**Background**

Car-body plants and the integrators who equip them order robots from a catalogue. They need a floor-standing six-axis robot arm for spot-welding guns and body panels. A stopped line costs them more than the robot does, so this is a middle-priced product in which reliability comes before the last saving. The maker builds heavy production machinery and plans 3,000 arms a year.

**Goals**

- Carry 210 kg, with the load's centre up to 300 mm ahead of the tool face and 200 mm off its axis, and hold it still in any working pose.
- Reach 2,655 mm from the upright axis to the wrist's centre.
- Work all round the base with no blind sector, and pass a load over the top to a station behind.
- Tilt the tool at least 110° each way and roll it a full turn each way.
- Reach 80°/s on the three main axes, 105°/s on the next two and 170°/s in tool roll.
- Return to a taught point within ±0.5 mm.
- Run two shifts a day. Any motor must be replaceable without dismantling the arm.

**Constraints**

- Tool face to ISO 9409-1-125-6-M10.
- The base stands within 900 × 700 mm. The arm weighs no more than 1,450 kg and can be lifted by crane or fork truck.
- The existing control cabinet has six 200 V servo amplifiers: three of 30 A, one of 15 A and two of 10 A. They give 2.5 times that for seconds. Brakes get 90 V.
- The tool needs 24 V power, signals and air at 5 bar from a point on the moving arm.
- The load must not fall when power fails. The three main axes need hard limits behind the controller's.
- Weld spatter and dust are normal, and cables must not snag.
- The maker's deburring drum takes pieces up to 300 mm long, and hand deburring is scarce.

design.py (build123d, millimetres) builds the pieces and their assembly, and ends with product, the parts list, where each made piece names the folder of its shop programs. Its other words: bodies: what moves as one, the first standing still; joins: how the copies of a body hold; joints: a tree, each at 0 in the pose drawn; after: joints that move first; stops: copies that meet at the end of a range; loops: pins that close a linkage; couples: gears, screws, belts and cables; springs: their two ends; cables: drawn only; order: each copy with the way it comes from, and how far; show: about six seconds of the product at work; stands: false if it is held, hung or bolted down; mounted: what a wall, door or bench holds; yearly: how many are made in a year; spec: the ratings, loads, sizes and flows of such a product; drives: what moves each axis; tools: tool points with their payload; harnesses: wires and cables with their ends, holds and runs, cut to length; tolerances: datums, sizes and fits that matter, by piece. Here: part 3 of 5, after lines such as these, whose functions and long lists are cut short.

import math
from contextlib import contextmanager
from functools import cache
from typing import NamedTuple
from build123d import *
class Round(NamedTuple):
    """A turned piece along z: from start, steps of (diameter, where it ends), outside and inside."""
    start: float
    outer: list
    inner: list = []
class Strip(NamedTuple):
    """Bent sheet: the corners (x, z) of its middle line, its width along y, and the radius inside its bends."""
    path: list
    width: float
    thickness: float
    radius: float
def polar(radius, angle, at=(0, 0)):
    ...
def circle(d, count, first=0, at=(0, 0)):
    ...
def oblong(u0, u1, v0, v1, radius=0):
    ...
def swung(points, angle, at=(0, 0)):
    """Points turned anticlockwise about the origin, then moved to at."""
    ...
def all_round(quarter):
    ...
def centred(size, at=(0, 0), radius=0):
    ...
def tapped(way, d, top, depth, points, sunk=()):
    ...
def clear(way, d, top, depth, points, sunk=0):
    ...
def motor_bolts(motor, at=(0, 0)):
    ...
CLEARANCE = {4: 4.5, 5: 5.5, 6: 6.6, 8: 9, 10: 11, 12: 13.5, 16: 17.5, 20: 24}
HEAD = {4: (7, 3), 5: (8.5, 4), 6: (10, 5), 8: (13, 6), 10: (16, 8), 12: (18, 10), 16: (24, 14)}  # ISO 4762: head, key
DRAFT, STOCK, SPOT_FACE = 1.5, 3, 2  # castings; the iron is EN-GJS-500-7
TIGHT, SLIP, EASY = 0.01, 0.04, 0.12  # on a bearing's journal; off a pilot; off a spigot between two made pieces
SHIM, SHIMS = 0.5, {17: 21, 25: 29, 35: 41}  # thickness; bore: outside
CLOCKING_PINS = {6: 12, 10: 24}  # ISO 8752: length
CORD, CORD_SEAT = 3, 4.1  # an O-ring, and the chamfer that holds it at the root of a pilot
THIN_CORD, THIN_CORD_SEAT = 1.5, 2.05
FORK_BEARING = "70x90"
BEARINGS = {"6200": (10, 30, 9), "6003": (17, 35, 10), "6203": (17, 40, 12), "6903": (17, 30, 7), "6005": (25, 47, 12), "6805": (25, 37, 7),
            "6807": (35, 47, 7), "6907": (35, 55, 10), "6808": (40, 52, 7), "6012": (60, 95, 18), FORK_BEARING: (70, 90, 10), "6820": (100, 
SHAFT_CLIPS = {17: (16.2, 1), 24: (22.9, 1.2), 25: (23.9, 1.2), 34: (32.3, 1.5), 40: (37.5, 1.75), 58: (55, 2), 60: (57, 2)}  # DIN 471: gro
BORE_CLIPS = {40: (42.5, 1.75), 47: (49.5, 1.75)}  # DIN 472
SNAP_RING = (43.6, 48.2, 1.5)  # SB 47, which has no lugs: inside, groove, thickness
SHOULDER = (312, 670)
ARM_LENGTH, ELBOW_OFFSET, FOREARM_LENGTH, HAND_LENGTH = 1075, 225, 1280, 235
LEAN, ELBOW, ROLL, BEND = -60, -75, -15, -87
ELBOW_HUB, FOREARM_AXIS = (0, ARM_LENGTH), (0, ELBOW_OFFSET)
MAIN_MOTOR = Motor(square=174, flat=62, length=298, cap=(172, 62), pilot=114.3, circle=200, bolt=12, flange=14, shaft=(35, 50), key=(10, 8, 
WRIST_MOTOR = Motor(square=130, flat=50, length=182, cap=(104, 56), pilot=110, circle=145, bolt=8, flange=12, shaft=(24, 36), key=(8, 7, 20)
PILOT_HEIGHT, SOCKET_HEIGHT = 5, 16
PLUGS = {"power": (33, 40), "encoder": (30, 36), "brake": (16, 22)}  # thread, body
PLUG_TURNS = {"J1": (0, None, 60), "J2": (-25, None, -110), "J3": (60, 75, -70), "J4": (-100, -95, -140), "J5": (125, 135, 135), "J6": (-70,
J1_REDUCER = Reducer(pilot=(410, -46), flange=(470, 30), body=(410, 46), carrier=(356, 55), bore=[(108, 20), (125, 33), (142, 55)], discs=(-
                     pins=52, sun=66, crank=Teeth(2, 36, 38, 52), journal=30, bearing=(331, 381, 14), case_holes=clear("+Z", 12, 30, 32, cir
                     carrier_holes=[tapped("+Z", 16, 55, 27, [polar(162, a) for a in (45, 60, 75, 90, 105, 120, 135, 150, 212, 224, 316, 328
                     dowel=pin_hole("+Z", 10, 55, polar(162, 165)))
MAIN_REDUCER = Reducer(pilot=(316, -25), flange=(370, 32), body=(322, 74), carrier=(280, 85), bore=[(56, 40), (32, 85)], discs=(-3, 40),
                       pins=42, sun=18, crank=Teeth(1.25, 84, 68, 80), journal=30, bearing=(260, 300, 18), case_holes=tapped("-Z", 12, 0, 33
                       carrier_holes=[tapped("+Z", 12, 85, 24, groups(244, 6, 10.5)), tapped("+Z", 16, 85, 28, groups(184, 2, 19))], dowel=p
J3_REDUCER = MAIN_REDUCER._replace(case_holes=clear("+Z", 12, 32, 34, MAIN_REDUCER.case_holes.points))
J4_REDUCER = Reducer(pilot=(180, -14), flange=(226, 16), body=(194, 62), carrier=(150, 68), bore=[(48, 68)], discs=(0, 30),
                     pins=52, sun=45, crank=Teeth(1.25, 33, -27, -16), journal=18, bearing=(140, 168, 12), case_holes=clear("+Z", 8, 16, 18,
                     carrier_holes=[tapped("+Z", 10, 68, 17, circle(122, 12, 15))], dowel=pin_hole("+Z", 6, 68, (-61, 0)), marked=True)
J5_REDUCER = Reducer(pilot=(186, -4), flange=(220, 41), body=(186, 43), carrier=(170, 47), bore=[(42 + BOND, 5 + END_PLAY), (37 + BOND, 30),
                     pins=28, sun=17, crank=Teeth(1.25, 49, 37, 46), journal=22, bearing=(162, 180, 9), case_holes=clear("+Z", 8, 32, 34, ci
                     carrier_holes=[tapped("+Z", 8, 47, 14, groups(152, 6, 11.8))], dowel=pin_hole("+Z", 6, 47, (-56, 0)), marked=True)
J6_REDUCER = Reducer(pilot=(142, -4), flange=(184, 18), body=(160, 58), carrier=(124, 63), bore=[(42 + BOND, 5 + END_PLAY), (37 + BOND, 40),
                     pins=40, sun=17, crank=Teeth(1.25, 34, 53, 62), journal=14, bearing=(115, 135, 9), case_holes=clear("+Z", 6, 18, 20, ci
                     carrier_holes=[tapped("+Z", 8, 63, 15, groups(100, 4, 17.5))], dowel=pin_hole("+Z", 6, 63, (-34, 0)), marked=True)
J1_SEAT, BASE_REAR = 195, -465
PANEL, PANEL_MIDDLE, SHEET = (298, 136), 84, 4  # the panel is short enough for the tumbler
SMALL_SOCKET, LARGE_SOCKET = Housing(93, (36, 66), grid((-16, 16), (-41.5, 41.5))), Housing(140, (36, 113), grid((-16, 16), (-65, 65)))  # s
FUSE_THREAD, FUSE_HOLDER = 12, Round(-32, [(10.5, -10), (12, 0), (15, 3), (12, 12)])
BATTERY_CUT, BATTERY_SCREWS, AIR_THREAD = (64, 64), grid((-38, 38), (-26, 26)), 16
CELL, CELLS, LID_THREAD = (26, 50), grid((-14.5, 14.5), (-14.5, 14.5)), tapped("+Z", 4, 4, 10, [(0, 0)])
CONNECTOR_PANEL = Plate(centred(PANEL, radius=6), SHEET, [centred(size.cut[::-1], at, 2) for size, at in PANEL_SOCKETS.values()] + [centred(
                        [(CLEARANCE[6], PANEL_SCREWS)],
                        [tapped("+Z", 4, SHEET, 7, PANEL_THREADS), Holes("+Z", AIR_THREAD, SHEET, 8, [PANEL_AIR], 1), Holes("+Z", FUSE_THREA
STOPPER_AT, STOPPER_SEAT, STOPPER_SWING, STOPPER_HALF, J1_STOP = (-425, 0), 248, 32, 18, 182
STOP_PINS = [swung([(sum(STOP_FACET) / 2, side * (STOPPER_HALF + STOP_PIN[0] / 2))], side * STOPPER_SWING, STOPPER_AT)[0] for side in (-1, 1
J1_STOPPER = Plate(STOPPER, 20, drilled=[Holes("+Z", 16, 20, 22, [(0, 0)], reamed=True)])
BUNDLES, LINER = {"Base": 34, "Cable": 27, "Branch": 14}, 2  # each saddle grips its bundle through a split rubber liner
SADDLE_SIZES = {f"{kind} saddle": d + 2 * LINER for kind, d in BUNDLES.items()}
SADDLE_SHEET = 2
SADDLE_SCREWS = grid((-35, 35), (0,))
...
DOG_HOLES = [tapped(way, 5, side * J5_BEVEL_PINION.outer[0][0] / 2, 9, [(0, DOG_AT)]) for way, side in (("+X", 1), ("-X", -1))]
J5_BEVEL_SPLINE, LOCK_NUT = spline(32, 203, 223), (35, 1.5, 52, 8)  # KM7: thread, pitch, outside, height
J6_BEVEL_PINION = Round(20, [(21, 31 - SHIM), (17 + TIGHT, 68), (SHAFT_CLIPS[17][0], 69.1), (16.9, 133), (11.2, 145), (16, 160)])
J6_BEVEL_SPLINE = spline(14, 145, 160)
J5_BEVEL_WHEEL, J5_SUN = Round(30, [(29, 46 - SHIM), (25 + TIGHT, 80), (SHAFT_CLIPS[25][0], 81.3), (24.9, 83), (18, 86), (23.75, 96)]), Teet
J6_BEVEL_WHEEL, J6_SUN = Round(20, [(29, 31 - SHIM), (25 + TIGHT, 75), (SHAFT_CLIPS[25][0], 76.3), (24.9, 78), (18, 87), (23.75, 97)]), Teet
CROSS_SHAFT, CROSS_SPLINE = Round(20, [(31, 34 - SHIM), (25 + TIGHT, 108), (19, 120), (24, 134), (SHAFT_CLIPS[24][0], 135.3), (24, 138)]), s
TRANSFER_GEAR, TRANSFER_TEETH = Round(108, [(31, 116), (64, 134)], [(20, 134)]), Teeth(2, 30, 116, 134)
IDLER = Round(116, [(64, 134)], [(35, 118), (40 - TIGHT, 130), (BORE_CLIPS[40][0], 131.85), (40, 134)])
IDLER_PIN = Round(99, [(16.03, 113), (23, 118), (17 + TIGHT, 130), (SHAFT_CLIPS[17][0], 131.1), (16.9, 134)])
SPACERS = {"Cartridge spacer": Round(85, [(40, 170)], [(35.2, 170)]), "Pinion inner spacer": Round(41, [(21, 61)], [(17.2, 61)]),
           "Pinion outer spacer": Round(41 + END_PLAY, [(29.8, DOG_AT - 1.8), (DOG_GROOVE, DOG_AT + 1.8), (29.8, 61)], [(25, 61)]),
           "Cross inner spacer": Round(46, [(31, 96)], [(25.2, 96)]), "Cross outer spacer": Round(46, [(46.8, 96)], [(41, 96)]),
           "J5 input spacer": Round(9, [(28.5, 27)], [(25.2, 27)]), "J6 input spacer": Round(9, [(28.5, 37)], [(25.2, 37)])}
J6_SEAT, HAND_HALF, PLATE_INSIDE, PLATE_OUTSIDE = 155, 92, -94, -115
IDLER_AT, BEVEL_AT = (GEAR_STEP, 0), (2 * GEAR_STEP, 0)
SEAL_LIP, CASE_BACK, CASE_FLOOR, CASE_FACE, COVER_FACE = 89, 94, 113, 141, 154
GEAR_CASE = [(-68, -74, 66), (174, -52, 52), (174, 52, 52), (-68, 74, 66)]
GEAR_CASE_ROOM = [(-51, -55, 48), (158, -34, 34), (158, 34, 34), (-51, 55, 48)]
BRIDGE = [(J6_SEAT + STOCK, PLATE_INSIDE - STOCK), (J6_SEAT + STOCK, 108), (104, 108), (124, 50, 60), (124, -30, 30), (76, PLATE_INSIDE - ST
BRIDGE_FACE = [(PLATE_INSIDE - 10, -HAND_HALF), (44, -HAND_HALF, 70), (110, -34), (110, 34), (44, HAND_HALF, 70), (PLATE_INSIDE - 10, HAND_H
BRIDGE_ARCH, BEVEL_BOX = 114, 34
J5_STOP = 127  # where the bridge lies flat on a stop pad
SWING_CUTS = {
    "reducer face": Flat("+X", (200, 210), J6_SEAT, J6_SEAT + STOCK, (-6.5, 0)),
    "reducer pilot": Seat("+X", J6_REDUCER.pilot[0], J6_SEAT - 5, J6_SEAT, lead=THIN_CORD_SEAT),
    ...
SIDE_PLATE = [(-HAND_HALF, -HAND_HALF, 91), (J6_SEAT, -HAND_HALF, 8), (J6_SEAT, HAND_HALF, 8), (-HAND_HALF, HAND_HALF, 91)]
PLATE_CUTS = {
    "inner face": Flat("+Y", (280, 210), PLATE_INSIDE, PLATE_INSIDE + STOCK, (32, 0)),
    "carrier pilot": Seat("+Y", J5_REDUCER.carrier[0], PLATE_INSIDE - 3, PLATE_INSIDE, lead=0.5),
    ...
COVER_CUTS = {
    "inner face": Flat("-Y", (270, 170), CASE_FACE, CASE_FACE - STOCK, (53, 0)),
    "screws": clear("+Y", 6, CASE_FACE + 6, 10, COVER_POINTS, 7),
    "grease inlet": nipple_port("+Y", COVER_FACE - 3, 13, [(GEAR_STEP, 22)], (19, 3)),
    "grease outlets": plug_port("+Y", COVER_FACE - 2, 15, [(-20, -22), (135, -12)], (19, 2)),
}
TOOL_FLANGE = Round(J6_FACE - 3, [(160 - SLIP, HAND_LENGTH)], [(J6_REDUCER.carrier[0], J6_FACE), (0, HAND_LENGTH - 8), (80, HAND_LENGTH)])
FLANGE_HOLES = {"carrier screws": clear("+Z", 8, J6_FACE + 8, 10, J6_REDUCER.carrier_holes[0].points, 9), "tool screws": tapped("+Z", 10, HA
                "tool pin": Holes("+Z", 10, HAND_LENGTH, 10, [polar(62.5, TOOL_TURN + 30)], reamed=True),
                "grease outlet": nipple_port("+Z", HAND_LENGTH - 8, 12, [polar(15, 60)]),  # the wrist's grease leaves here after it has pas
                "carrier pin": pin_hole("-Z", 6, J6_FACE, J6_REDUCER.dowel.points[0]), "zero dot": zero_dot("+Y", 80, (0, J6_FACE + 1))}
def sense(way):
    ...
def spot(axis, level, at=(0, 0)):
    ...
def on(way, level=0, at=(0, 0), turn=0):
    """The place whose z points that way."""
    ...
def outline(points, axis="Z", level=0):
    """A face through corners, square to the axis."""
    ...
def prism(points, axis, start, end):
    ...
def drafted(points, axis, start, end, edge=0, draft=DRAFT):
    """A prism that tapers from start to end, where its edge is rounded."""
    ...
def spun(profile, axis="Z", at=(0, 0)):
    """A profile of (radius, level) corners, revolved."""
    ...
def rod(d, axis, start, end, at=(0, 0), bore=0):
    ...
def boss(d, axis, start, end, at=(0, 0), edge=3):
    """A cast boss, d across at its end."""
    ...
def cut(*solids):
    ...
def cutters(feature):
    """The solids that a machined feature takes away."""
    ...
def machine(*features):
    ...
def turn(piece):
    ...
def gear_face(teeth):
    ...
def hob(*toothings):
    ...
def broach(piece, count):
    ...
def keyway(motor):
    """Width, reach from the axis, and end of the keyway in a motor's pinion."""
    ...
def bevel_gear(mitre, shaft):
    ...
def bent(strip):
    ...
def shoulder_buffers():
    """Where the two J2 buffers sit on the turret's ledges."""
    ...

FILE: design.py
@cache
def swing_casting():
    with BuildPart() as swing:
        add(prism(BRIDGE, "Z", -HAND_HALF - 1, HAND_HALF + 1))
        add(prism(BRIDGE_FACE, "X", 0, HAND_LENGTH), mode=Mode.INTERSECT)
        cut(rod(2 * BRIDGE_ARCH, "Y", -120, 0))
        neck = centred((120, 2 * (STOP_PAD_SEAT + STOP_PAD[2])), STOP_PAD_AT)
        cut(*(prism(swung(neck, side * J5_STOP), "Y", -58, 110) for side in (1, -1)))
        add(spun([(0, 2), (BEVEL_BOX - 2, 2, 10), (BEVEL_BOX, 105), (0, 105)], "Y", BEVEL_AT))
        add(boss(2 * BEVEL_BOX - 4, "X", 145, BRIDGE_ARCH + 2, edge=8))
        add(drafted(GEAR_CASE, "Y", CASE_FACE + STOCK, CASE_BACK, 6))
        cut(drafted(GEAR_CASE_ROOM, "Y", CASE_FACE + STOCK, CASE_FLOOR, 2))
        add(boss(104, "Y", CASE_BACK + 1, SEAL_LIP, edge=2))
        cut(rod(74, "Y", SEAL_LIP - 5, CASE_FACE), rod(84, "Y", CASE_BACK + 1, CASE_FACE), rod(36, "Y", 14, CASE_FACE, BEVEL_AT))
    return swing.part


def make_swing_housing():
    with BuildPart() as swing:
        add(swing_casting())
        machine(*SWING_CUTS.values())
    return swing.part


def side_plate_casting():
    return drafted(SIDE_PLATE, "Y", PLATE_INSIDE + STOCK, PLATE_OUTSIDE, 5)


def make_side_plate():
    with BuildPart() as plate:
        add(side_plate_casting())
        machine(*PLATE_CUTS.values())
    return plate.part


def gear_cover_casting():
    return drafted(GEAR_CASE, "Y", CASE_FACE - STOCK, COVER_FACE, 2)


def make_gear_cover():
    with BuildPart() as cover:
        add(gear_cover_casting())
        machine(*COVER_CUTS.values())
    return cover.part


# ---------------------------------------------------------------- gears and shafts

def motor_pinion(blank, teeth, motor):
    width, reach, end = keyway(motor)
    with BuildPart() as pinion:
        turn(blank)
        hob(teeth)
        extrude(outline(oblong(0, reach, -width / 2, width / 2)), end, dir=(0, 0, 1), mode=Mode.SUBTRACT)
    return pinion.part


def turned(blank, *toothings, splined=0, holes=()):
    with BuildPart() as piece:
        turn(blank)
        hob(*toothings)
        if splined:
            broach(blank, splined)
        machine(*holes)
    return piece.part


def mitre_gear(mitre, shaft, teeth, holes=()):
    with BuildPart() as gear:
        bevel_gear(mitre, shaft)
        hob(teeth)
        machine(*holes)
    return gear.part


def make_centre_gear():
    return turned(CENTRE_GEAR, CENTRE_SUN, CENTRE_WHEEL)


def make_j1_pinion():
    return motor_pinion(J1_PINION, J1_PINION_TEETH, MAIN_MOTOR)


def make_input_gear():
    return motor_pinion(INPUT_GEAR, INPUT_TEETH, MAIN_MOTOR)


def make_j4_pinion():
    return motor_pinion(J4_PINION, J4_PINION_TEETH, WRIST_MOTOR)


def make_j5_pinion():
    return motor_pinion(J5_PINION, J5_PINION_TEETH, WRIST_MOTOR)


def make_j6_pinion():
    return motor_pinion(J6_PINION, J6_PINION_TEETH, WRIST_MOTOR)


def make_j4_gear():
    return turned(J4_GEAR, J4_GEAR_TEETH, splined=J4_SHAFT_TEETH[0].count)


def make_j5_gear():
    return turned(J5_GEAR, J5_GEAR_TEETH, splined=J5_BEVEL_SPLINE.count)


def make_j6_gear():
    return turned(J6_GEAR, J6_GEAR_TEETH, splined=J6_BEVEL_SPLINE.count)


def make_j4_shaft():
    return turned(J4_SHAFT, *J4_SHAFT_TEETH)


def make_j5_shaft():
    return turned(J5_SHAFT, *J5_SHAFT_TEETH)


def make_j6_shaft():
    return turned(J6_SHAFT, *J6_SHAFT_TEETH)


def make_steady_bush():
    return turned(STEADY_BUSH)


def make_j5_coupling():
    return turned(J5_COUPLING, splined=J5_BEVEL_SPLINE.count)


def make_j6_coupling():
    return turned(J6_COUPLING, splined=J6_BEVEL_SPLINE.count)


def make_j5_bevel_pinion():
    return mitre_gear(J5_MITRE, J5_BEVEL_PINION, J5_BEVEL_SPLINE, DOG_HOLES)


def make_j6_bevel_pinion():
    return mitre_gear(J6_MITRE, J6_BEVEL_PINION, J6_BEVEL_SPLINE)


def make_j5_bevel_wheel():
    return mitre_gear(J5_MITRE, J5_BEVEL_WHEEL, J5_SUN)


def make_j6_bevel_wheel():
    return mitre_gear(J6_MITRE, J6_BEVEL_WHEEL, J6_SUN)


def make_cross_bevel_shaft():
    return mitre_gear(J6_MITRE, CROSS_SHAFT, CROSS_SPLINE)


def make_transfer_gear():
    return turned(TRANSFER_GEAR, TRANSFER_TEETH, splined=CROSS_SPLINE.count)


def make_idler_gear():
    return turned(IDLER, TRANSFER_TEETH)


def make_idler_pin():
    return turned(IDLER_PIN)


def make_spacer(name):
    return turned(SPACERS[name])


# ---------------------------------------------------------------- other turned and milled pieces

def make_centre_pipe():
    return turned(CENTRE_PIPE, holes=[PIPE_HOLES])


def make_wrist_adapter():
    with BuildPart() as adapter:
        turn(ADAPTER)
        machine(*ADAPTER_HOLES.values())
        cut(*(J4_INLET_TURN * cutters(way)[0] for way in J4_INLET_WAYS))
    return adapter.part


def make_bevel_cartridge():
    return turned(CARTRIDGE, holes=[CARTRIDGE_HOLES])


def make_tool_flange():
    return turned(TOOL_FLANGE, holes=FLANGE_HOLES.values())


def make_pivot_pin():
    return turned(PIVOT_PIN, holes=[PIN_HOLES, PIN_NIPPLE, *PIVOT_PIN_WAYS])


def make_eye_pin():
    return turned(EYE_PIN, holes=[PIN_HOLES, PIN_NIPPLE, *EYE_PIN_WAYS])


def make_balancer_rod():
    return turned(BALANCER_ROD, holes=[EYE_LOCK])


def make_spring_disc():
    return turned(SPRING_DISC)


def make_guide_bush():
    return turned(GUIDE_BUSH, holes=[BUSH_HOLES])


def make_rod_eye():
    with BuildPart() as eye:
        extrude(outline(ROD_EYE, "Y"), EYE_WIDTH / 2, both=True)
        machine(EYE_BORE, EYE_THREAD, EYE_LOCK)
    return eye.part


def make_spring(spring):
    with BuildPart() as coil:
        with BuildSketch():
            Circle(spring[0] / 2)
            Circle(spring[0] / 2 - spring[1], mode=Mode.SUBTRACT)
        extrude(amount=SPRING_LENGTH)
    return coil.part


# ---------------------------------------------------------------- sheet and plate

def cut_plate(plate):
    with BuildPart() as piece:
        with BuildSketch():
            add(outline(plate.outline))
            for window in plate.windows:
                add(outline(window), mode=Mode.SUBTRACT)
            for d, points in plate.holes:
                with Locations(*points):
                    Circle(d / 2, mode=Mode.SUBTRACT)
        extrude(amount=plate.thickness)
        machine(*plate.drilled)
    return piece.part


def make_connector_panel():
    return cut_plate(CONNECTOR_PANEL)


def make_tool_panel():
    return cut_plate(TOOL_PANEL)


def make_cable_cover():
    return cut_plate(CABLE_COVER)


def make_cable_guard():
    return cut_plate(CABLE_GUARD)


def make_balancer_lid():
    return cut_plate(BALANCER_LID)


def make_j1_stopper():
    return cut_plate(J1_STOPPER)


def make_j5_stop_pad():
    with BuildPart() as pad:
        extrude(outline(centred(STOP_PAD, radius=4)), STOP_PAD[2])
        machine(STOP_PAD_HOLES)
    return pad.part


def saddle_strip(name):
    half, low, high = (SADDLE_SIZES[name] + SADDLE_SHEET) / 2, SADDLE_SHEET / 2, SADDLE_SIZES[name] + SADDLE_SHEET / 2
    return Strip([(-44, low), (-half, low), (-half, high), (half, high), (half, low), (44, low)], 24, SADDLE_SHEET, SADDLE_SHEET)


def make_saddle(name):
    with BuildPart() as saddle:
        add(bent(saddle_strip(name)))
        with Locations(*SADDLE_SCREWS):
            Hole(CLEARANCE[6] / 2)
    return saddle.part


def angle_bracket(strip, foot_screws, threads):
    with BuildPart() as bracket:
        add(bent(strip))
        with Locations(*foot_screws):
            Hole(CLEARANCE[8] / 2)
        machine(threads)
    return bracket.part


def make_cable_bracket():
    return angle_bracket(ELBOW_BRACKET, BRACKET_SCREWS, BRACKET_THREADS)


def make_base_bracket():
    return angle_bracket(BASE_BRACKET, FOOT_SCREWS, BASE_BRACKET_THREADS)


def make_turret_bracket():
    return angle_bracket(TURRET_BRACKET, FOOT_SCREWS, TURRET_BRACKET_THREADS)


# ---------------------------------------------------------------- bought: servo motors (shaft along +z from the flange)

def octagon(across, flat, radius=3):
    return all_round([(across / 2, -flat / 2, radius), (across / 2, flat / 2, radius)])


def sockets(motor):
    """The mouth of each of a motor's three sockets, all on its +x side."""
    return {"power": on("+X", motor.square / 2 + 8 + SOCKET_HEIGHT, (0, 24 - motor.length), 90),
            "encoder": on("+X", motor.cap[0] / 2 + 5 + SOCKET_HEIGHT, (0, -motor.length - motor.cap[1] / 2), 90),
            "brake": on("+X", motor.square / 2 + 3 + SOCKET_HEIGHT, (0, -66), 90)}


def motor_socket(motor, kind):
    thread, body = PLUGS[kind]
    return sockets(motor)[kind] * (prism(centred((body + 2,) * 2, radius=3), "Z", -SOCKET_HEIGHT - 9.5, -SOCKET_HEIGHT) + rod(thread, "Z", -SOCKET_HEIGHT, 0))

def make_motor_stator(motor):
    r, shaft, end, wall = motor.square / 2, motor.shaft[0] / 2 + 0.03, -motor.length, motor.brake - motor.length
    with BuildPart() as stator:
        extrude(outline(centred((motor.square,) * 2, radius=12)), -motor.flange)
        extrude(outline(octagon(motor.square - 2, motor.flat)), end)
        extrude(outline(octagon(motor.square - 0.5, motor.flat + 1), "Z", -42), end + 92)
        add([rod(motor.pilot - TIGHT, "Z", 0, PILOT_HEIGHT), motor_socket(motor, "power"), motor_socket(motor, "brake")])
        cut(spun([(0, 6), (shaft, 6), (shaft, -24), (0.58 * r, -24), (0.58 * r, wall + 16), (shaft, wall + 16), (shaft, wall), (0.76 * r, wall), (0.76 * r, end), (0, end)]))
        machine(clear("-Z", motor.bolt, -motor.flange, motor.flange + 1, motor_bolts(motor)))
    return stator.part


def key_shape(motor):
    width, height, length = motor.key
    return prism(centred((width, length), (0, motor.shaft[1] - 4 - length / 2), width / 2 - 0.1), "X", motor.shaft[0] / 2 + 3 - height, motor.shaft[0] / 2 + 3)


def make_key(motor):
    with BuildPart() as key:
        add(key_shape(motor))
    return key.part


def draw_thread(motor):
    return tapped("+Z", 8, motor.shaft[1], 19, [(0, 0)])


def make_motor_rotor(motor):
    with BuildPart() as rotor:
        turn(Round(-motor.length - 14, [(12, -motor.length + 2), (motor.shaft[0], motor.brake + 16.2 - motor.length), (0.58 * motor.square - 2, -24.2), motor.shaft]))
        cut(key_shape(motor))
        machine(draw_thread(motor))
    return rotor.part


def make_motor_brake(motor):
    d = 0.76 * motor.square
    return turned(Round(0, [(d - 8, 6), (d - 22, 10), (d - 8, 16), (d, motor.brake)], [(motor.shaft[0] + 0.4, motor.brake)]))


def make_encoder():
    return turned(Round(-30, [(56, -8), (66, 0)], [(0, -16), (12.4, 0)]))


def make_encoder_cap(motor):
    (across, height), start = motor.cap, -motor.length
    flat = across * motor.flat / motor.square
    with BuildPart() as cap:
        add(drafted(octagon(motor.square - 2, motor.flat), "Z", start, start - 6))
        loft([outline(octagon(across - step, flat - step / 3), "Z", start - z) for step, z in ((4, 5), (6, height - 12), (14, height - 9), (16, height - 2), (20, height))], ruled=True)
        ribs = [(u, angle) for angle in range(45, 360, 45) for u in (-flat / 4, 0, flat / 4)]
        reach = {0: across / 2 - 3, 45: (across + flat - 8) / 2 * math.sqrt(0.5)}
        add([prism(swung(centred((5, 2.5), (reach[angle % 90], u)), angle), "Z", start - 5, start - height + 16) for u, angle in ribs])
        add(motor_socket(motor, "encoder"))
        extrude(outline(octagon(across - 20, flat - 7), "Z", start), 8 - height, mode=Mode.SUBTRACT)
        add([rod(7, "Z", start - 5, start - 11, at) for at in all_round([(motor.square / 2 - 5.5, motor.flat / 2 - 1)])])
    return cap.part


def plug_exit(kind, straight=False):
    """Where the cable leaves a plug."""
    body = PLUGS[kind][1]
    return on("+Z", 1.5 * body) if straight else on("+X", 1.9 * body, (0, 0.8 * body))


def make_straight_plug():
    thread, body = PLUGS["encoder"]
    return turned(Round(-12, [(body, 4), (body - 7, 12), (body - 3, 26), (body - 8, 32), (body - 4, 42), (16, 1.5 * body)], [(thread, 0), (0, 1.5 * body)]))


def make_plug(kind):
    thread, body = PLUGS[kind]
    r, bend = 0.42 * body, 0.5 * body
    with BuildPart() as plug:
        turn(Round(-12, [(body, 4), (2 * r, 0.3 * body)], [(thread, 0), (0, 0.3 * body)]))
        with BuildSketch(Plane.XY.offset(0.3 * body)):
            Circle(r)
        revolve(axis=Axis((bend, 0, 0.3 * body), (0, 1, 0)), revolution_arc=90)
        add(spun([(0, bend), (r, bend), (r, 0.8 * body), (body / 2, 0.8 * body), (body / 2, 1.3 * body), (0.34 * body, 1.35 * body), (0.26 * body, 1.9 * body), (0, 1.9 * body)], "X", (0, 0.8 * body)))
    return plug.part


# ---------------------------------------------------------------- bought: two-stage cycloidal reducers

class Cycloid(NamedTuple):
    cranks: float  # radius of the crankshafts' circle
    ring: float  # radius of the pins' circle
    pin: float
    throw: float
    eccentric: float
    ratio: float


def cycloid(reducer):
    ring = reducer.carrier[0] * 0.5
    throw = round(0.55 * ring / reducer.pins, 1)
    return Cycloid(reducer.crank.module * (reducer.sun + reducer.crank.count) / 2, ring, round(1.4 * ring / reducer.pins, 1), throw,
                   reducer.journal + 2 * throw + 2, 1 + reducer.pins * reducer.crank.count / reducer.sun)


def make_reducer_case(reducer):
    gear, (low, high), (_, seat, width) = cycloid(reducer), reducer.discs, reducer.bearing
    lip = reducer.carrier[0] + 0.2
    with BuildPart() as case:
        turn(Round(reducer.pilot[1], [(reducer.pilot[0] - SLIP, 0), reducer.flange, reducer.body],
                   [(lip, low - width), (seat, low), (2 * gear.ring + 1, high), (seat, high + width), (lip, reducer.body[1])]))
        with BuildSketch(Plane.XY.offset(low + 0.6)):
            with PolarLocations(gear.ring, reducer.pins):
                Circle(gear.pin)
        extrude(amount=high - low - 1.2)
        machine(reducer.case_holes)
        if reducer.marked:  # the zero line
            cut(prism(oblong(-0.5, 0.5, reducer.body[0] / 2 - 0.5, reducer.flange[0] / 2 + 1), "Z", reducer.flange[1] - 0.4, reducer.body[1]))
    return case.part


def make_reducer_carrier(reducer):
    gear, (low, high), (seat, _, width), (d, face), teeth = cycloid(reducer), reducer.discs, reducer.bearing, reducer.carrier, reducer.crank
    with BuildPart() as carrier:
        turn(Round(reducer.pilot[1], [(d, low - width - 0.05), (seat - 0.05, high + width + 0.05), (d - SLIP, face)], reducer.bore))
        cut(rod(d, "Z", low, high) - [rod(reducer.journal, "Z", low - 1, high + 1, at) for at in circle(2 * gear.cranks, 3, 60)])
        for at in circle(2 * gear.cranks, 3):
            cut(rod(reducer.journal + 0.05, "Z", reducer.pilot[1], max(teeth.start, high + 12), at))
            if teeth.start > 0:
                cut(rod(teeth.module * (teeth.count + 2) + 2, "Z", teeth.start - 1, face, at))
        machine(*reducer.carrier_holes, reducer.dowel)
    return carrier.part


def make_reducer_crank(reducer):
    gear, (low, high), teeth = cycloid(reducer), reducer.discs, reducer.crank
    with BuildPart() as crank:
        add(Rot(0, 0, 180 + 180 / teeth.count) * Solid.extrude(gear_face(teeth), Vector(0, 0, teeth.end - teeth.start)))
        add(rod(reducer.journal, "Z", min(teeth.end, reducer.pilot[1] + 1), max(teeth.start, high + 11)))
        add([rod(gear.eccentric, "Z", low + 0.1, (low + high) / 2, (gear.throw, 0)), rod(gear.eccentric, "Z", (low + high) / 2, high - 0.1, (-gear.throw, 0))])
    return crank.part


def make_reducer_disc(reducer):
    gear, count, lobes = cycloid(reducer), reducer.pins, []
    for k in range(8 * (count - 1)):
        angle = 360 * k / (8 * (count - 1))
        pin, throw = Vector(polar(gear.ring, angle)), Vector(polar(gear.throw, count * angle))
        lobes.append(pin - throw - (pin - throw * count).normalized() * (gear.pin + 0.15))
    with BuildPart() as disc:
        with BuildSketch():
            add(Face(Wire([Edge.make_three_point_arc(*(lobes + lobes)[k:k + 3]) for k in range(0, len(lobes), 2)])))
            Circle(next(d for d, end in reducer.bore if end > reducer.discs[0]) / 2 + gear.throw + 0.3, mode=Mode.SUBTRACT)
            with PolarLocations(gear.cranks, 6):
                Circle(gear.eccentric / 2 + 0.03, mode=Mode.SUBTRACT)
        extrude(amount=(reducer.discs[1] - reducer.discs[0]) / 2 - 0.4)
    return disc.part


def make_reducer_bearing(reducer):
    return ring(*reducer.bearing)


# ---------------------------------------------------------------- bought: standard parts

def ring(bore, outside, width):
    with BuildPart() as piece:
        revolve(outline(oblong(bore / 2, outside / 2, 0, width, 0.3), "Y"), Axis.Z)
    return piece.part


def make_shim(bore):
    with BuildPart() as shim:
        revolve(outline(oblong(bore / 2, SHIMS[bore] / 2, 0, SHIM), "Y"), Axis.Z)
    return shim.part


def raceway(name, play=0):
    """The (radius, z) corners of the inner ring's outside, with the balls' groove or the rollers' square vee."""
    bore, outside, width = BEARINGS[name]
    if name == FORK_BEARING:
        r = (bore + 0.44 * (outside - bore)) / 2 + play
        return [(r, 0.5), (r, 0.25 * width), (r - 0.25 * width, width / 2, 0.4), (r, 0.75 * width), (r, width - 0.5)]
    r = (bore + 0.32 * (outside - bore)) / 2 + play
    return [(r, 0.5), (r, 0.3 * width), (r - 0.13 * width, width / 2, 0.2 * width), (r, 0.7 * width), (r, width - 0.5)]


def make_inner_ring(name):
    (bore, _, width), groove = BEARINGS[name], raceway(name)[1:-1]
    with BuildPart() as piece:
        revolve(outline([(bore / 2, 0, 0.3), (groove[0][0], 0, 0.3), *groove, (groove[0][0], width, 0.3), (bore / 2, width, 0.3)], "Y"), Axis.Z)
    return piece.part


def make_outer_ring(name):
    # Balls or rollers and their cage are drawn as one with this ring; the bearing is open, and grease passes through it
    bore, outside, width = BEARINGS[name]
    rim = (bore + 0.72 * (outside - bore)) / 2
    with BuildPart() as piece:
        revolve(outline([(rim, 0.5), (rim, 0), (outside / 2, 0, 0.3), (outside / 2, width, 0.3), (rim, width), (rim, width - 0.5), *raceway(name, 0.03)[::-1]], "Y"), Axis.Z)
    return piece.part


def make_screw(d, length):
    head, key = HEAD[d]
    with BuildPart() as screw:
        turn(Round(-length, [(d, 0), (head, d)]))
        with BuildSketch(Plane.XY.offset(d)):
            RegularPolygon(key / 2, 6, major_radius=False)
        extrude(amount=-0.55 * d, mode=Mode.SUBTRACT)
    return screw.part


def make_shoulder_screw():
    with BuildPart() as screw:
        turn(Round(-18, [(12, 0), (15.97, 25.2), (24, 36)]))
        with BuildSketch(Plane.XY.offset(36)):
            RegularPolygon(4, 6, major_radius=False)
        extrude(amount=-6, mode=Mode.SUBTRACT)
    return screw.part


def make_dowel(d, length):
    with BuildPart() as pin:
        Cylinder(d / 2, length, align=(Align.CENTER, Align.CENTER, Align.MIN))
        chamfer(pin.edges().filter_by(GeomType.CIRCLE), d / 10)
    return pin.part


def make_spring_pin(d, length):
    wall = {6: 1.2, 8: 1.5, 10: 2}[d]
    with BuildPart() as pin:
        with Locations((0, 0, -length / 2)):
            Cylinder(d / 2, length)
            chamfer(pin.edges().filter_by(GeomType.CIRCLE), 1.2 * wall, 0.5 * wall)
            Cylinder(d / 2 - wall, length, mode=Mode.SUBTRACT)
        with Locations((0, -d / 2, -length / 2)):
            Box(0.12 * d, d, length, mode=Mode.SUBTRACT)
    return pin.part


def make_rod_nut():
    with BuildPart() as nut:
        with BuildSketch():
            RegularPolygon(25, 6, major_radius=False)
            Circle(ROD_THREAD[0] / 2, mode=Mode.SUBTRACT)
        extrude(amount=24)
        turn(Round(23, [(48, 33)], [(ROD_THREAD[0], 33)]))
    return nut.part


def make_lock_nut():
    thread, _, outside, height = LOCK_NUT
    with BuildPart() as nut:
        turn(Round(0, [(41, 2), (outside, height)], [(thread, height)]))
        with PolarLocations(outside / 2, 4):
            Box(4, 5, 3 * height, mode=Mode.SUBTRACT)
    return nut.part


def circlip(inside, outside, thickness):
    with BuildPart() as clip:
        with BuildSketch():
            Circle(outside / 2)
            Circle(inside / 2, mode=Mode.SUBTRACT)
            with Locations((outside / 2, 0)):
                Rectangle(outside / 2, inside / 6, mode=Mode.SUBTRACT)
        extrude(amount=thickness)
    return clip.part


def make_shaft_clip(d):
    return circlip(SHAFT_CLIPS[d][0], 1.12 * d + 1.5, SHAFT_CLIPS[d][1])


def make_bore_clip(d):
    return circlip(0.87 * d, *BORE_CLIPS[d])


def make_snap_ring():
    return circlip(*SNAP_RING)


def make_shaft_seal(bore, outside, width):
    r, rim = bore / 2, outside / 2
    with BuildPart() as seal:
        revolve(outline([(r + 2, 0), (rim, 0, 0.6), (rim, width, 0.6), (rim - 2.5, width), (rim - 2.5, 2.8), (r + 3.2, 2.8), (r + 3.2, width - 0.5), (r + 2, width - 0.5), (r, 0.72 * width), (r + 1.8, 2.8)], "Y"), Axis.Z)
    return seal.part


def make_lip_ring(bore, outside, width):
    r, rim = bore / 2, outside / 2
    with BuildPart() as seal:
        revolve(outline([(r + 0.8, 0), (rim, 0), (rim, width), (rim - 1.2, width), (rim - 1.6, width / 2), (r + 0.8, width), (r, width), (r + 0.8, width / 2)], "Y"), Axis.Z)
    return seal.part


def make_liner(d):
    with BuildPart() as liner:
        extrude(outline(centred((d + 2 * LINER,) * 2, radius=SADDLE_SHEET + 0.5)), 15, both=True)
        Hole(d / 2)
        cut(prism(oblong(0, d, -0.1, 0.1), "Z", -15, 15))
    return liner.part


def make_o_ring(pilot, cord):
    """It lies in the chamfer at the root of a pilot, which squeezes it by a fifth; its cord is drawn round."""
    with BuildPart() as seal:
        with Locations((0, 0, 0.4 * cord)):
            Torus(pilot / 2 + 0.4 * cord, cord / 2)
    return seal.part


def make_buffer(d, height):
    with BuildPart() as buffer:
        revolve(outline([(0, -10), (4, -10), (4, 0), (d / 2, 0), (d / 2 - 1, height, 3), (0, height)], "Y"), Axis.Z)
    return buffer.part


def hex_fitting(shape, across, height):
    with BuildPart() as fitting:
        with BuildSketch():
            RegularPolygon(across / 2, 6, major_radius=False)
            Circle(shape.outer[0][0] / 2 - 1.5, mode=Mode.SUBTRACT)
        extrude(amount=height)
        turn(shape)
    return fitting.part


def make_grease_nipple():
    return hex_fitting(Round(-5.5, [(8, 3), (4.5, 6), (6.5, 10)], [(2, 10)]), 9, 3)


def make_air_fitting():
    return hex_fitting(Round(-20, [(AIR_THREAD, 5), (15, 18)], [(8, -6), (5.5, 4), (8, 18)]), 19, 5)


def socketed(shape, key):
    with BuildPart() as screw:
        turn(shape)
        with BuildSketch(Plane.XY.offset(shape.outer[-1][1])):
            RegularPolygon(key / 2, 6, major_radius=False)
        extrude(amount=-0.85 * key, mode=Mode.SUBTRACT)
    return screw.part


def make_screw_plug(d, length):
    return socketed(Round(-length, [(d, 0)]), d / 2)


def make_dog_screw():
    return socketed(DOG_SCREW, 2.5)


def panel_socket(size):
    insert = centred((size.cut[0] - 2, size.cut[1] - 2), radius=3)
    with BuildPart() as socket:
        extrude(outline(centred((44, size.length), radius=4)), 4)
        extrude(outline(centred((42, size.length - 21), radius=5)), 28)
        extrude(outline(insert), -SOCKET_HEIGHT)
        extrude(outline(insert, "Z", 12), 16, mode=Mode.SUBTRACT)
        add([rod(8, "X", -25, 25, (side * (size.length / 2 - 26), 18)) for side in (-1, 1)])
        machine(clear("+Z", 4, 4, 5, size.screws))
    return socket.part


def make_power_socket():
    return panel_socket(LARGE_SOCKET)


def make_signal_socket():
    return panel_socket(SMALL_SOCKET)


def make_covered_socket():
    with BuildPart() as socket:
        add(panel_socket(SMALL_SOCKET))
        add(drafted(centred((44, 74), radius=6), "Z", 12, 40, 3))
    return socket.part


def make_tool_socket():
    with BuildPart() as socket:
        extrude(outline(centred((44, SMALL_SOCKET.length), radius=4)), 4)
        extrude(outline(centred((42, 42), radius=4)), 8)
        turn(Round(-SOCKET_HEIGHT, [(28, 8), (34, 18), (40, 32)], [(0, 22), (30, 32)]))
        machine(clear("+Z", 4, 4, 5, SMALL_SOCKET.screws))
    return socket.part


def make_fuse_holder():
    return turned(FUSE_HOLDER)


def make_pipe_grommet():
    seat, rim = CENTRE_PIPE.inner[0][0] / 2, 40
    with BuildPart() as grommet:
        revolve(outline([(seat - 1, -12), (seat, -12), (seat, 0), (rim, 0), (rim, 5, 2), (seat - 2, 5, 5), (seat - 2, -8)], "Y"), Axis.Z)
    return grommet.part


def make_battery_box():
    with BuildPart() as box:
        extrude(outline(centred((88, 70), radius=6)), 4)
        extrude(outline(centred((BATTERY_CUT[0] - 2, BATTERY_CUT[1] - 2), radius=6)), -CELL[1])
        cut(*(rod(CELL[0] + 0.4, "Z", 4 - CELL[1], 4, at) for at in CELLS))
        machine(clear("+Z", 4, 4, 5, BATTERY_SCREWS), LID_THREAD)
    return box.part


def make_battery_lid():
    with BuildPart() as lid:
        add(drafted(centred(BATTERY_CUT, radius=6), "Z", 0, 4, 1))
        machine(clear("+Z", 4, 4, 5, [(0, 0)]))
    return lid.part


def make_backup_cell():
    return turned(Round(0, [(CELL[0], CELL[1] - 1.5), (7, CELL[1])]))


# ---------------------------------------------------------------- where each copy sits, in the order of assembly
FLOOR = Location()
ARM = Pos(spot("Y", 0, SHOULDER)) * Rot(0, LEAN, 0)
UPPER = ARM * Pos(0, 0, ARM_LENGTH) * Rot(0, -ELBOW, 0)
FORE = UPPER * on("+X", 0, FOREARM_AXIS)
WRIST = UPPER * Pos(FOREARM_LENGTH, 0, ELBOW_OFFSET) * Rot(ROLL, 0, 0)
HAND = WRIST * Rot(0, -BEND, 0)
PULL = (ARM * on("+Y", BALANCER_Y, EYE)).position - Vector(spot("Y", BALANCER_Y, PIVOT))
CAN = Pos(spot("Y", BALANCER_Y, PIVOT)) * Rot(0, math.degrees(math.atan2(PULL.X, PULL.Z)), 0)
ROD_END = CAN * Pos(0, 0, PULL.length)
DISC = ROD_END * Pos(0, 0, -ROD_LENGTH)
SPRING_LENGTH = CAN_SEAT + ROD_LENGTH - PULL.length

PLACES, BODIES, STEPS, JOINS, JOINTS, COUPLES = {}, {}, [[]], [], [], []
SCREWS, O_RINGS, MOTORS, PLUG_ENDS, EARTHS = {}, {}, {}, {}, {}


def xyz(vector):
    return [round(v, 6) for v in vector]


def up(place):
    return Plane(place).z_dir


def fit(piece, body, *places):
    """Lists copies of a piece on a body, and gives their names."""
    known = PLACES.setdefault(piece, [])
    names = [f"{piece}-{len(known) + k + 1}" for k in range(len(places))]
    known += places
    BODIES.setdefault(body, []).extend(names)
    return names


def step(names, way, travel):
    STEPS[-1].append({"put": names, "from": xyz(way), "travel": travel})


def put(piece, body, place, travel=60, join=None):
    """Fits one copy, which comes from its own +z side (from -z, if travel is negative)."""
    (name,) = fit(piece, body, place)
    step([name], up(place) * math.copysign(1, travel), abs(travel))
    if join:
        JOINS.append([name, *join])
    return name


def brought_in(*moves):
    """What the last step fits first comes along these moves, which are counted outward."""
    last = STEPS[-1][-1]
    last["path"] = [xyz(Vector(last.pop("from")) * last.pop("travel")), *moves]


def from_the_right():
    brought_in([0, -400, 0])


@contextmanager
def aside(name, way, travel):
    """A group that is built on the bench and fitted as one."""
    STEPS.append([])
    yield
    steps = STEPS.pop()
    STEPS[-1].append({"group": name, "steps": steps})
    step([f"@{name}"], way, travel)


def screws(body, frame, way, level, points, d, length, kind="Screw", locked=True, sideways=False):
    """Class 12.9; locked ones take thread lock. Painted screws are sprayed with their casting; sideways ones come in from outside their circle."""
    piece, out = f"{kind} M{d}x{length}" + ", thread lock" * locked, up(frame * on(way))
    SCREWS[piece] = (d, length)
    names = fit(piece, body, *(frame * on(way, level, at) for at in points))
    if sideways:
        for name, at in zip(names, points):
            radial = (frame * on(way, 0, at)).position - frame.position
            STEPS[-1].append({"put": [name], "path": [xyz(out * (length + 5)), xyz(radial.normalized() * 60)]})
    else:
        step(names, out, length + 30)


def screw_into(body, frame, holes, grip, length, **how):
    screws(body, frame, holes.way, holes.top + sense(holes.way) * grip, holes.points, max(d for d in HEAD if d <= holes.d), length, **how)


def close_port(body, frame, holes):
    piece = "Grease nipple" if holes.d == 8 else "Grease plug"
    step(fit(piece, body, *(frame * on(holes.way, holes.top, at) for at in holes.points)), up(frame * on(holes.way)), 40)


def o_ring(body, frame, seat):
    cord = CORD if seat.lead == CORD_SEAT else THIN_CORD
    O_RINGS[f"O-ring {seat.d:.0f}"] = (seat.d, cord)
    put(f"O-ring {seat.d:.0f}", body, frame * on(seat.way, seat.top, seat.at) * Rot(180, 0, 0), -20)


def bearing(size, place, shaft, housing, travel, outer=None):
    """Shaft and housing are (body, copy). The inner ring is pressed on; the outer one slides into an H7 seat, unless its join is named."""
    rings = fit(f"Bearing {size} inner ring", shaft[0], place) + fit(f"Bearing {size} outer ring", housing[0], place)
    JOINS.extend([[rings[0], shaft[1], "press"]] + [[rings[1], housing[1], outer]] * bool(outer))
    step(rings, up(place) * math.copysign(1, travel), abs(travel))


def shimmed(body, place, gear, shoulder=0):
    """Puts the shim on a bevel gear's shoulder, and gives the place of the bearing behind it."""
    seat = lifted(place, gear.outer[shoulder][1])
    put(f"Shim {gear.outer[shoulder + 1][0]:.0f}", body, seat, 170)
    return lifted(seat, SHIM)


def clock(body, frame, hole, holder, piece=None):
    """Drives a spring pin half way into the first piece of a bolted joint."""
    place = frame * on(hole.way, hole.top, hole.points[0])
    put(piece or f"Clocking pin {hole.d}", body, lifted(place, CLOCKING_PINS[hole.d] / 2), 30, join=(holder, "press"))


def hinge(name, parent, child, place, limits=None, drawn=0):
    JOINTS.append({"name": name, "type": "hinge", "on": parent, "moves": child, "at": xyz(place.position), "axis": xyz(up(place)),
                   **({"range": [limit - drawn for limit in limits]} if limits else {})})


def geared(body, parent, place, axis, ratio, follower, driver, unit=False):
    """A body that turns with an axis or with another gear."""
    hinge(body, parent, body, place)
    COUPLES.append({"follows": body, "drive": axis, "ratio": ratio, "between": [follower, driver], **({"unit": True} if unit else {})})


def meshed(driver, driver_teeth, place, teeth):
    """Turns a gear's place about its axis until its teeth lie in the driver's gaps; for spur and bevel pairs."""
    toward = [(a.inverse() * b * Pos(0, 0, 1)).position for a, b in ((driver, place), (place, driver))]
    first, second = (math.degrees(math.atan2(v.Y, v.X)) for v in toward)
    return place * Rot(0, 0, second + (180 + first * driver_teeth.count) / teeth.count)


def lifted(place, z):
    return place * Pos(0, 0, z)


# kind, sizes, body of the case, body of the carrier, the case's seat, the carrier's angle
REDUCERS = {"J1": ("J1", J1_REDUCER, "base", "turret", on("+Z", J1_SEAT), 0),
            "J2": ("Main", MAIN_REDUCER, "turret", "lower arm", on("+Y", J2_SEAT, SHOULDER), LEAN - HUBS["shoulder"][2]),
            "J3": ("Main", J3_REDUCER, "upper arm", "lower arm", UPPER * on("+Y", J3_SEAT), ELBOW - HUBS["elbow"][2]),
            "J4": ("J4", J4_REDUCER, "upper arm", "wrist", lifted(FORE, J4_SEAT), ROLL),
            "J5": ("J5", J5_REDUCER, "wrist", "hand", WRIST * on("-Y", J5_SEAT), BEND + 180),
            "J6": ("J6", J6_REDUCER, "hand", "flange", HAND * on("+X", J6_SEAT), 0)}
RATIO = {axis: cycloid(entry[1]).ratio for axis, entry in REDUCERS.items()}
FIRST_STAGE = {"J1": CENTRE_WHEEL.count / J1_PINION_TEETH.count, "J4": J4_GEAR_TEETH.count / J4_PINION_TEETH.count,
               "J5": J5_GEAR_TEETH.count / J5_PINION_TEETH.count, "J6": J6_GEAR_TEETH.count / J6_PINION_TEETH.count}


def reducer_input(axis, z):
    """The place of the gear that drives this reducer, z from the case's seat."""
    seat, angle = REDUCERS[axis][4:]
    return lifted(seat, z) * Rot(0, 0, RATIO[axis] * angle)


def fit_reducer(axis, travel=250):
    kind, reducer, case_body, carrier_body, seat, angle = REDUCERS[axis]
    gear, carrier, spin, (low, high) = cycloid(reducer), seat * Rot(0, 0, angle), -reducer.pins * angle, reducer.discs
    names = fit(f"{axis} reducer case", case_body, seat) + fit(f"{kind} reducer carrier", carrier_body, carrier)
    names += fit(f"{kind} reducer bearing", case_body, lifted(seat, low - reducer.bearing[2]), lifted(seat, high))
    cranks = [carrier * Pos(at) * Rot(0, 0, spin) for at in circle(2 * gear.cranks, 3)]
    for k, place in enumerate(cranks):
        names += fit(f"{kind} reducer crankshaft", f"{axis} crank {k + 1}", place)
        if axis == "J3":  # here the carrier stands still and the case turns
            geared(f"J3 crank {k + 1}", carrier_body, place, "J3 rotor", -reducer.pins / gear.ratio, names[-1], "Input gear-2")
        else:
            geared(f"{axis} crank {k + 1}", carrier_body, place, axis, -reducer.pins, names[-1], names[1], unit=True)
    for k, z in enumerate((low, (low + high) / 2)):
        throw = gear.throw * (1 - 2 * k)
        names += fit(f"{kind} reducer disc", f"{axis} disc {k + 1}", carrier * Pos(*polar(throw, spin), z + 0.2) * Rot(0, 0, 180 * k))
        geared(f"{axis} disc {k + 1}", f"{axis} crank 1", cranks[0] * Pos(throw, 0, z), axis, reducer.pins, names[-1], names[0], unit=True)
        JOINTS[-1]["range"] = [reducer.pins * limit for joint in JOINTS if joint["name"] == axis for limit in joint["range"]]  # a disc only orbits
    step(names, up(seat), travel)
    clock(carrier_body, carrier, reducer.dowel, names[1], "Turret pin" if axis == "J1" else None)
    return names[4]


def fit_motor(axis, kind, motor, body, place, pinion, rotor, drive, ratio, mate):
    """A servo motor with its keyed pinion, screws and plugs; rotor is the place turned until the teeth mesh."""
    size, turning = "Main" if motor is MAIN_MOTOR else "Wrist", f"{axis} rotor"
    draw = next(end for d, end in pinion[1].inner if d == CLEARANCE[8])
    with aside(f"{axis} motor", -up(place), 220):
        names = fit(f"{kind} motor stator", body, place) + fit(f"{kind} motor rotor", turning, rotor)
        names += fit(f"{kind} motor brake", body, lifted(place, -motor.length)) + fit(f"{kind} motor encoder", body, lifted(place, -motor.length))
        names += fit(f"{kind} motor encoder cap", body, place)
        step(names, up(place), 50)
        step(fit(f"{size} motor key", turning, rotor), Plane(rotor).x_dir, 20)
        gear = put(pinion[0], turning, rotor)
        if axis == "J4":  # its long pinion runs in a bearing of its own
            bearing("6808", lifted(rotor, J4_PINION.outer[0][1]), (turning, gear), (body, "Elbow casing-1"), 80)
            put("Shaft circlip 40", turning, lifted(rotor, J4_PINION.outer[1][1]), 70, join=(gear, "snap"))
        screws(turning, rotor, "+Z", draw, [(0, 0)], 8, 5 * round((draw - motor.shaft[1] + 15) / 5))
    screws(body, place, "-Z", -motor.flange, motor_bolts(motor), motor.bolt, 30 if motor is MAIN_MOTOR else 25)
    geared(turning, body, rotor, drive, ratio, gear, mate)
    MOTORS[axis] = names[:2]
    for (use, socket), angle in sorted(zip(sockets(motor).items(), PLUG_TURNS[axis])):
        seat, straight = place * socket * Rot(0, 0, angle or 0), angle is None
        plug = put("Straight plug" if straight else f"{use.capitalize()} plug", body, seat, 13)
        if axis == "J5":  # these lie under their motor
            from_the_right()
        PLUG_ENDS[f"{axis} {use}"] = (names[-1] if use == "encoder" else names[0], plug, seat * plug_exit(use, straight))


def fit_saddle(body, place, kind="Cable", length=12):
    middle = place * on("+Y", 0, (0, SADDLE_SIZES[f"{kind} saddle"] / 2))
    liner = fit(f"{kind} liner", body, middle)
    step(liner, up(place), 45)
    JOINS.append([liner[0], put(f"{kind} saddle", body, place, 45), "clamp"])
    screws(body, place, "+Z", SADDLE_SHEET, SADDLE_SCREWS, 6, length)
    return liner[0], middle


def fit_panel_socket(body, place, piece, size=SMALL_SOCKET):
    put(piece, body, place)
    screws(body, place, "+Z", 4, size.screws, 4, 8)


def fit_earth_screw(body, frame, holes, turn):
    """It clamps a toothed ring terminal on a bare spot; the wire leaves at this angle."""
    screw_into(body, frame, holes, 0.8, 10, kind="Earth screw", locked=False)
    EARTHS[body] = (BODIES[body][-1], frame * on(holes.way, holes.top, holes.points[0], turn) * on("+X"))


hinge("J1", "base", "turret", on("+Z", J1_FACE), (-180, 180))
hinge("J2", "turret", "lower arm", on("+Y", 0, SHOULDER), (-60, 76), LEAN)
hinge("J3", "lower arm", "upper arm", UPPER * on("-Y"), (-80, 188), ELBOW)
hinge("J4", "upper arm", "wrist", lifted(FORE, J4_SEAT), (-360, 360), ROLL)
hinge("J5", "wrist", "hand", WRIST * on("-Y"), (-125, 125), BEND)
hinge("J6", "hand", "flange", HAND * on("+X", J6_SEAT), (-360, 360))

# Base and J1
put("Base", "base", FLOOR)
close_port("base", FLOOR, BASE_CUTS["grease outlet"])
o_ring("base", FLOOR, BASE_CUTS["pipe pilot"])
put("Centre pipe", "base", FLOOR, 120)
screw_into("base", FLOOR, BASE_CUTS["pipe screws"], 8, 16)
put("Pipe grommet", "base", on("-Z", CENTRE_PIPE.start), 30, join=("Centre pipe-1", "press"))
for pin_at in STOP_PINS:
    put("Stop pin", "base", on("+Z", STOPPER_SEAT - BASE_CUTS["stop pins"].depth, pin_at), join=("Base-1", "press"))
put("J1 stopper", "J1 stopper", on("+Z", STOPPER_SEAT + 0.05, STOPPER_AT))
put("Shoulder screw", "base", on("+Z", BASE_CUTS["stopper screw"].top, STOPPER_AT))
hinge("J1 stopper", "base", "J1 stopper", on("+Z", STOPPER_SEAT, STOPPER_AT), (-STOPPER_SWING, STOPPER_SWING))
o_ring("base", FLOOR, BASE_CUTS["reducer pilot"])
j1_crank = fit_reducer("J1")
screw_into("base", FLOOR, BASE_CUTS["reducer screws"], J1_REDUCER.flange[1], 50)
CENTRE = reducer_input("J1", -J1_SEAT)
with aside("centre gear", up(FLOOR), 150):
    put("Centre gear", "centre gear", CENTRE)
    bearing("6820", lifted(CENTRE, CENTRE_GEAR.start), ("centre gear", "Centre gear-1"), ("turret", "J1 reducer carrier-1"), -30)
    bearing("6820", lifted(CENTRE, TURRET_CUTS["bearing seat"].top), ("centre gear", "Centre gear-1"), ("turret", "Turret-1"), 30)
geared("centre gear", "turret", lifted(CENTRE, J1_FACE), "J1", RATIO["J1"] - 1, "Centre gear-1", j1_crank)
with aside("turret", up(FLOOR), 200):
    put("Turret", "turret", FLOOR)
    put("Pipe seal", "turret", on("-Z", TURRET_CUTS["seal seat"].floor), 100, join=("Turret-1", "press"))
# Each carrier's face, and the gear cover's, takes a bead of flange sealant round its grease room and screws; it isn't drawn
screws("turret", FLOOR, "+Z", DECK_TOP - SPOT_FACE, TURRET_CUTS["carrier screws"].points, 16, 100)
put("Pipe grommet", "base", on("+Z", CENTRE_PIPE.outer[-1][1]), 30, join=("Centre pipe-1", "press"))
for buffer_place in shoulder_buffers():
    put("Stop buffer", "turret", buffer_place, 30)
close_port("turret", FLOOR, TURRET_CUTS["J1 grease inlet"])
close_port("turret", FLOOR, TURRET_CUTS["J2 grease inlet"])
LOOP_BRACKET = on("+Z", DECK_TOP, TURRET_BRACKET_AT, 180)
put("Turret bracket", "turret", LOOP_BRACKET, 40)
from_the_right()
screw_into("turret", FLOOR, TURRET_CUTS["bracket screws"], SHEET, 16)
o_ring("turret", FLOOR, TURRET_CUTS["J1 motor pilot"])
J1_MOTOR = on("-Z", J1_MOTOR_FACE, J1_MOTOR_AT, 180)
fit_motor("J1", "Main", MAIN_MOTOR, "turret", J1_MOTOR, ("J1 pinion", J1_PINION), meshed(CENTRE, CENTRE_WHEEL, J1_MOTOR, J1_PINION_TEETH),
          "centre gear", FIRST_STAGE["J1"], "Centre gear-1")

# J2
o_ring("turret", FLOOR, TURRET_CUTS["reducer pilot"])
j2_crank = fit_reducer("J2", 120)
screw_into("turret", FLOOR, TURRET_CUTS["reducer screws"], 0, 75)
with aside("lower arm", up(on("+Y")), 400):
    put("Lower arm", "lower arm", ARM)
    for buffer_hole in (ARM_CUTS["front buffer"], ARM_CUTS["rear buffer"]):
        put("Elbow buffer", "lower arm", ARM * on(buffer_hole.way, buffer_hole.top, buffer_hole.points[0]), 30)
for screw_size, screw_length in ((12, 45), (16, 50)):
    screw_into("lower arm", ARM, ARM_CUTS[f"shoulder M{screw_size} screws"], 0, screw_length)
close_port("lower arm", ARM, ARM_CUTS["shoulder grease outlet"])
o_ring("turret", FLOOR, TURRET_CUTS["J2 motor pilot"])
fit_motor("J2", "Main", MAIN_MOTOR, "turret", on("+Y", J2_MOTOR_FACE, SHOULDER, 90), ("Input gear", INPUT_GEAR), reducer_input("J2", J2_MOTOR_FACE - J2_SEAT),
          "J2", RATIO["J2"], j2_crank)

# J3
with aside("elbow", up(on("-Y")), 400):
    put("Elbow casing", "upper arm", UPPER)
    o_ring("upper arm", UPPER, CASING_CUTS["reducer pilot"])
    j3_crank = fit_reducer("J3")
    screw_into("upper arm", UPPER, CASING_CUTS["reducer screws"], J3_REDUCER.flange[1], 55)
for screw_size, screw_length in ((12, 45), (16, 50)):
    screw_into("lower arm", ARM, ARM_CUTS[f"elbow M{screw_size} screws"], 0, screw_length)
close_port("lower arm", ARM, ARM_CUTS["elbow grease outlet"])
for grease_port in ("gear grease inlet", "gear grease outlet", "J3 grease inlet"):
    close_port("upper arm", UPPER, CASING_CUTS[grease_port])
o_ring("upper arm", UPPER, CASING_CUTS["J3 motor pilot"])
fit_motor("J3", "Main", MAIN_MOTOR, "upper arm", UPPER * on("+Y", J3_MOTOR_FACE, turn=180), ("Input gear", INPUT_GEAR), reducer_input("J3", J3_MOTOR_FACE - J3_SEAT),
          "J3", RATIO["J3"], j3_crank)

# The wrist's gear trains, from each reducer back to its motor
J4_TUBE = reducer_input("J4", -J4_SEAT)
J5_WHEEL = reducer_input("J5", J5_SEAT)
J5_CONE = meshed(J5_WHEEL, J5_MITRE, WRIST * on("-X"), J5_MITRE)
J6_WHEEL = reducer_input("J6", BEVEL_AT[0] - J6_SEAT)
BEVEL_SHAFT = meshed(J6_WHEEL, J6_MITRE, HAND * on("+Y", 0, BEVEL_AT), J6_MITRE)
IDLER_SHAFT = meshed(BEVEL_SHAFT, TRANSFER_TEETH, HAND * on("+Y", 0, IDLER_AT), TRANSFER_TEETH)
CROSS = meshed(IDLER_SHAFT, TRANSFER_TEETH, WRIST * on("+Y"), TRANSFER_TEETH)
J6_CONE = meshed(CROSS, J6_MITRE, WRIST * on("-X"), J6_MITRE)
J5_TUBE, J6_ROD = (cone * on("-Z", FOREARM_LENGTH) for cone in (J5_CONE, J6_CONE))

# Forearm and J4. Gears and couplings go on their shafts' splines with retaining compound, which takes up the play; only the two bevel pinions slide in the couplings.
# The trains then lose 1.1 minutes of arc at J6, 0.5 at J5 and 0.3 at J4.
with aside("inner shaft", up(FORE), 200):
    put("J6 shaft", "J6 shaft", J6_ROD)
    put("J6 gear", "J6 shaft", J6_ROD, -60, join=("J6 shaft-1", "glue"))
    bearing("6200", lifted(J6_ROD, J6_SHAFT.start), ("J6 shaft", "J6 shaft-1"), ("upper arm", "Elbow casing-1"), -30)
o_ring("upper arm", UPPER, CASING_CUTS["forearm pilot"])
clock("upper arm", UPPER, CASING_CUTS["forearm pin"], "Elbow casing-1")
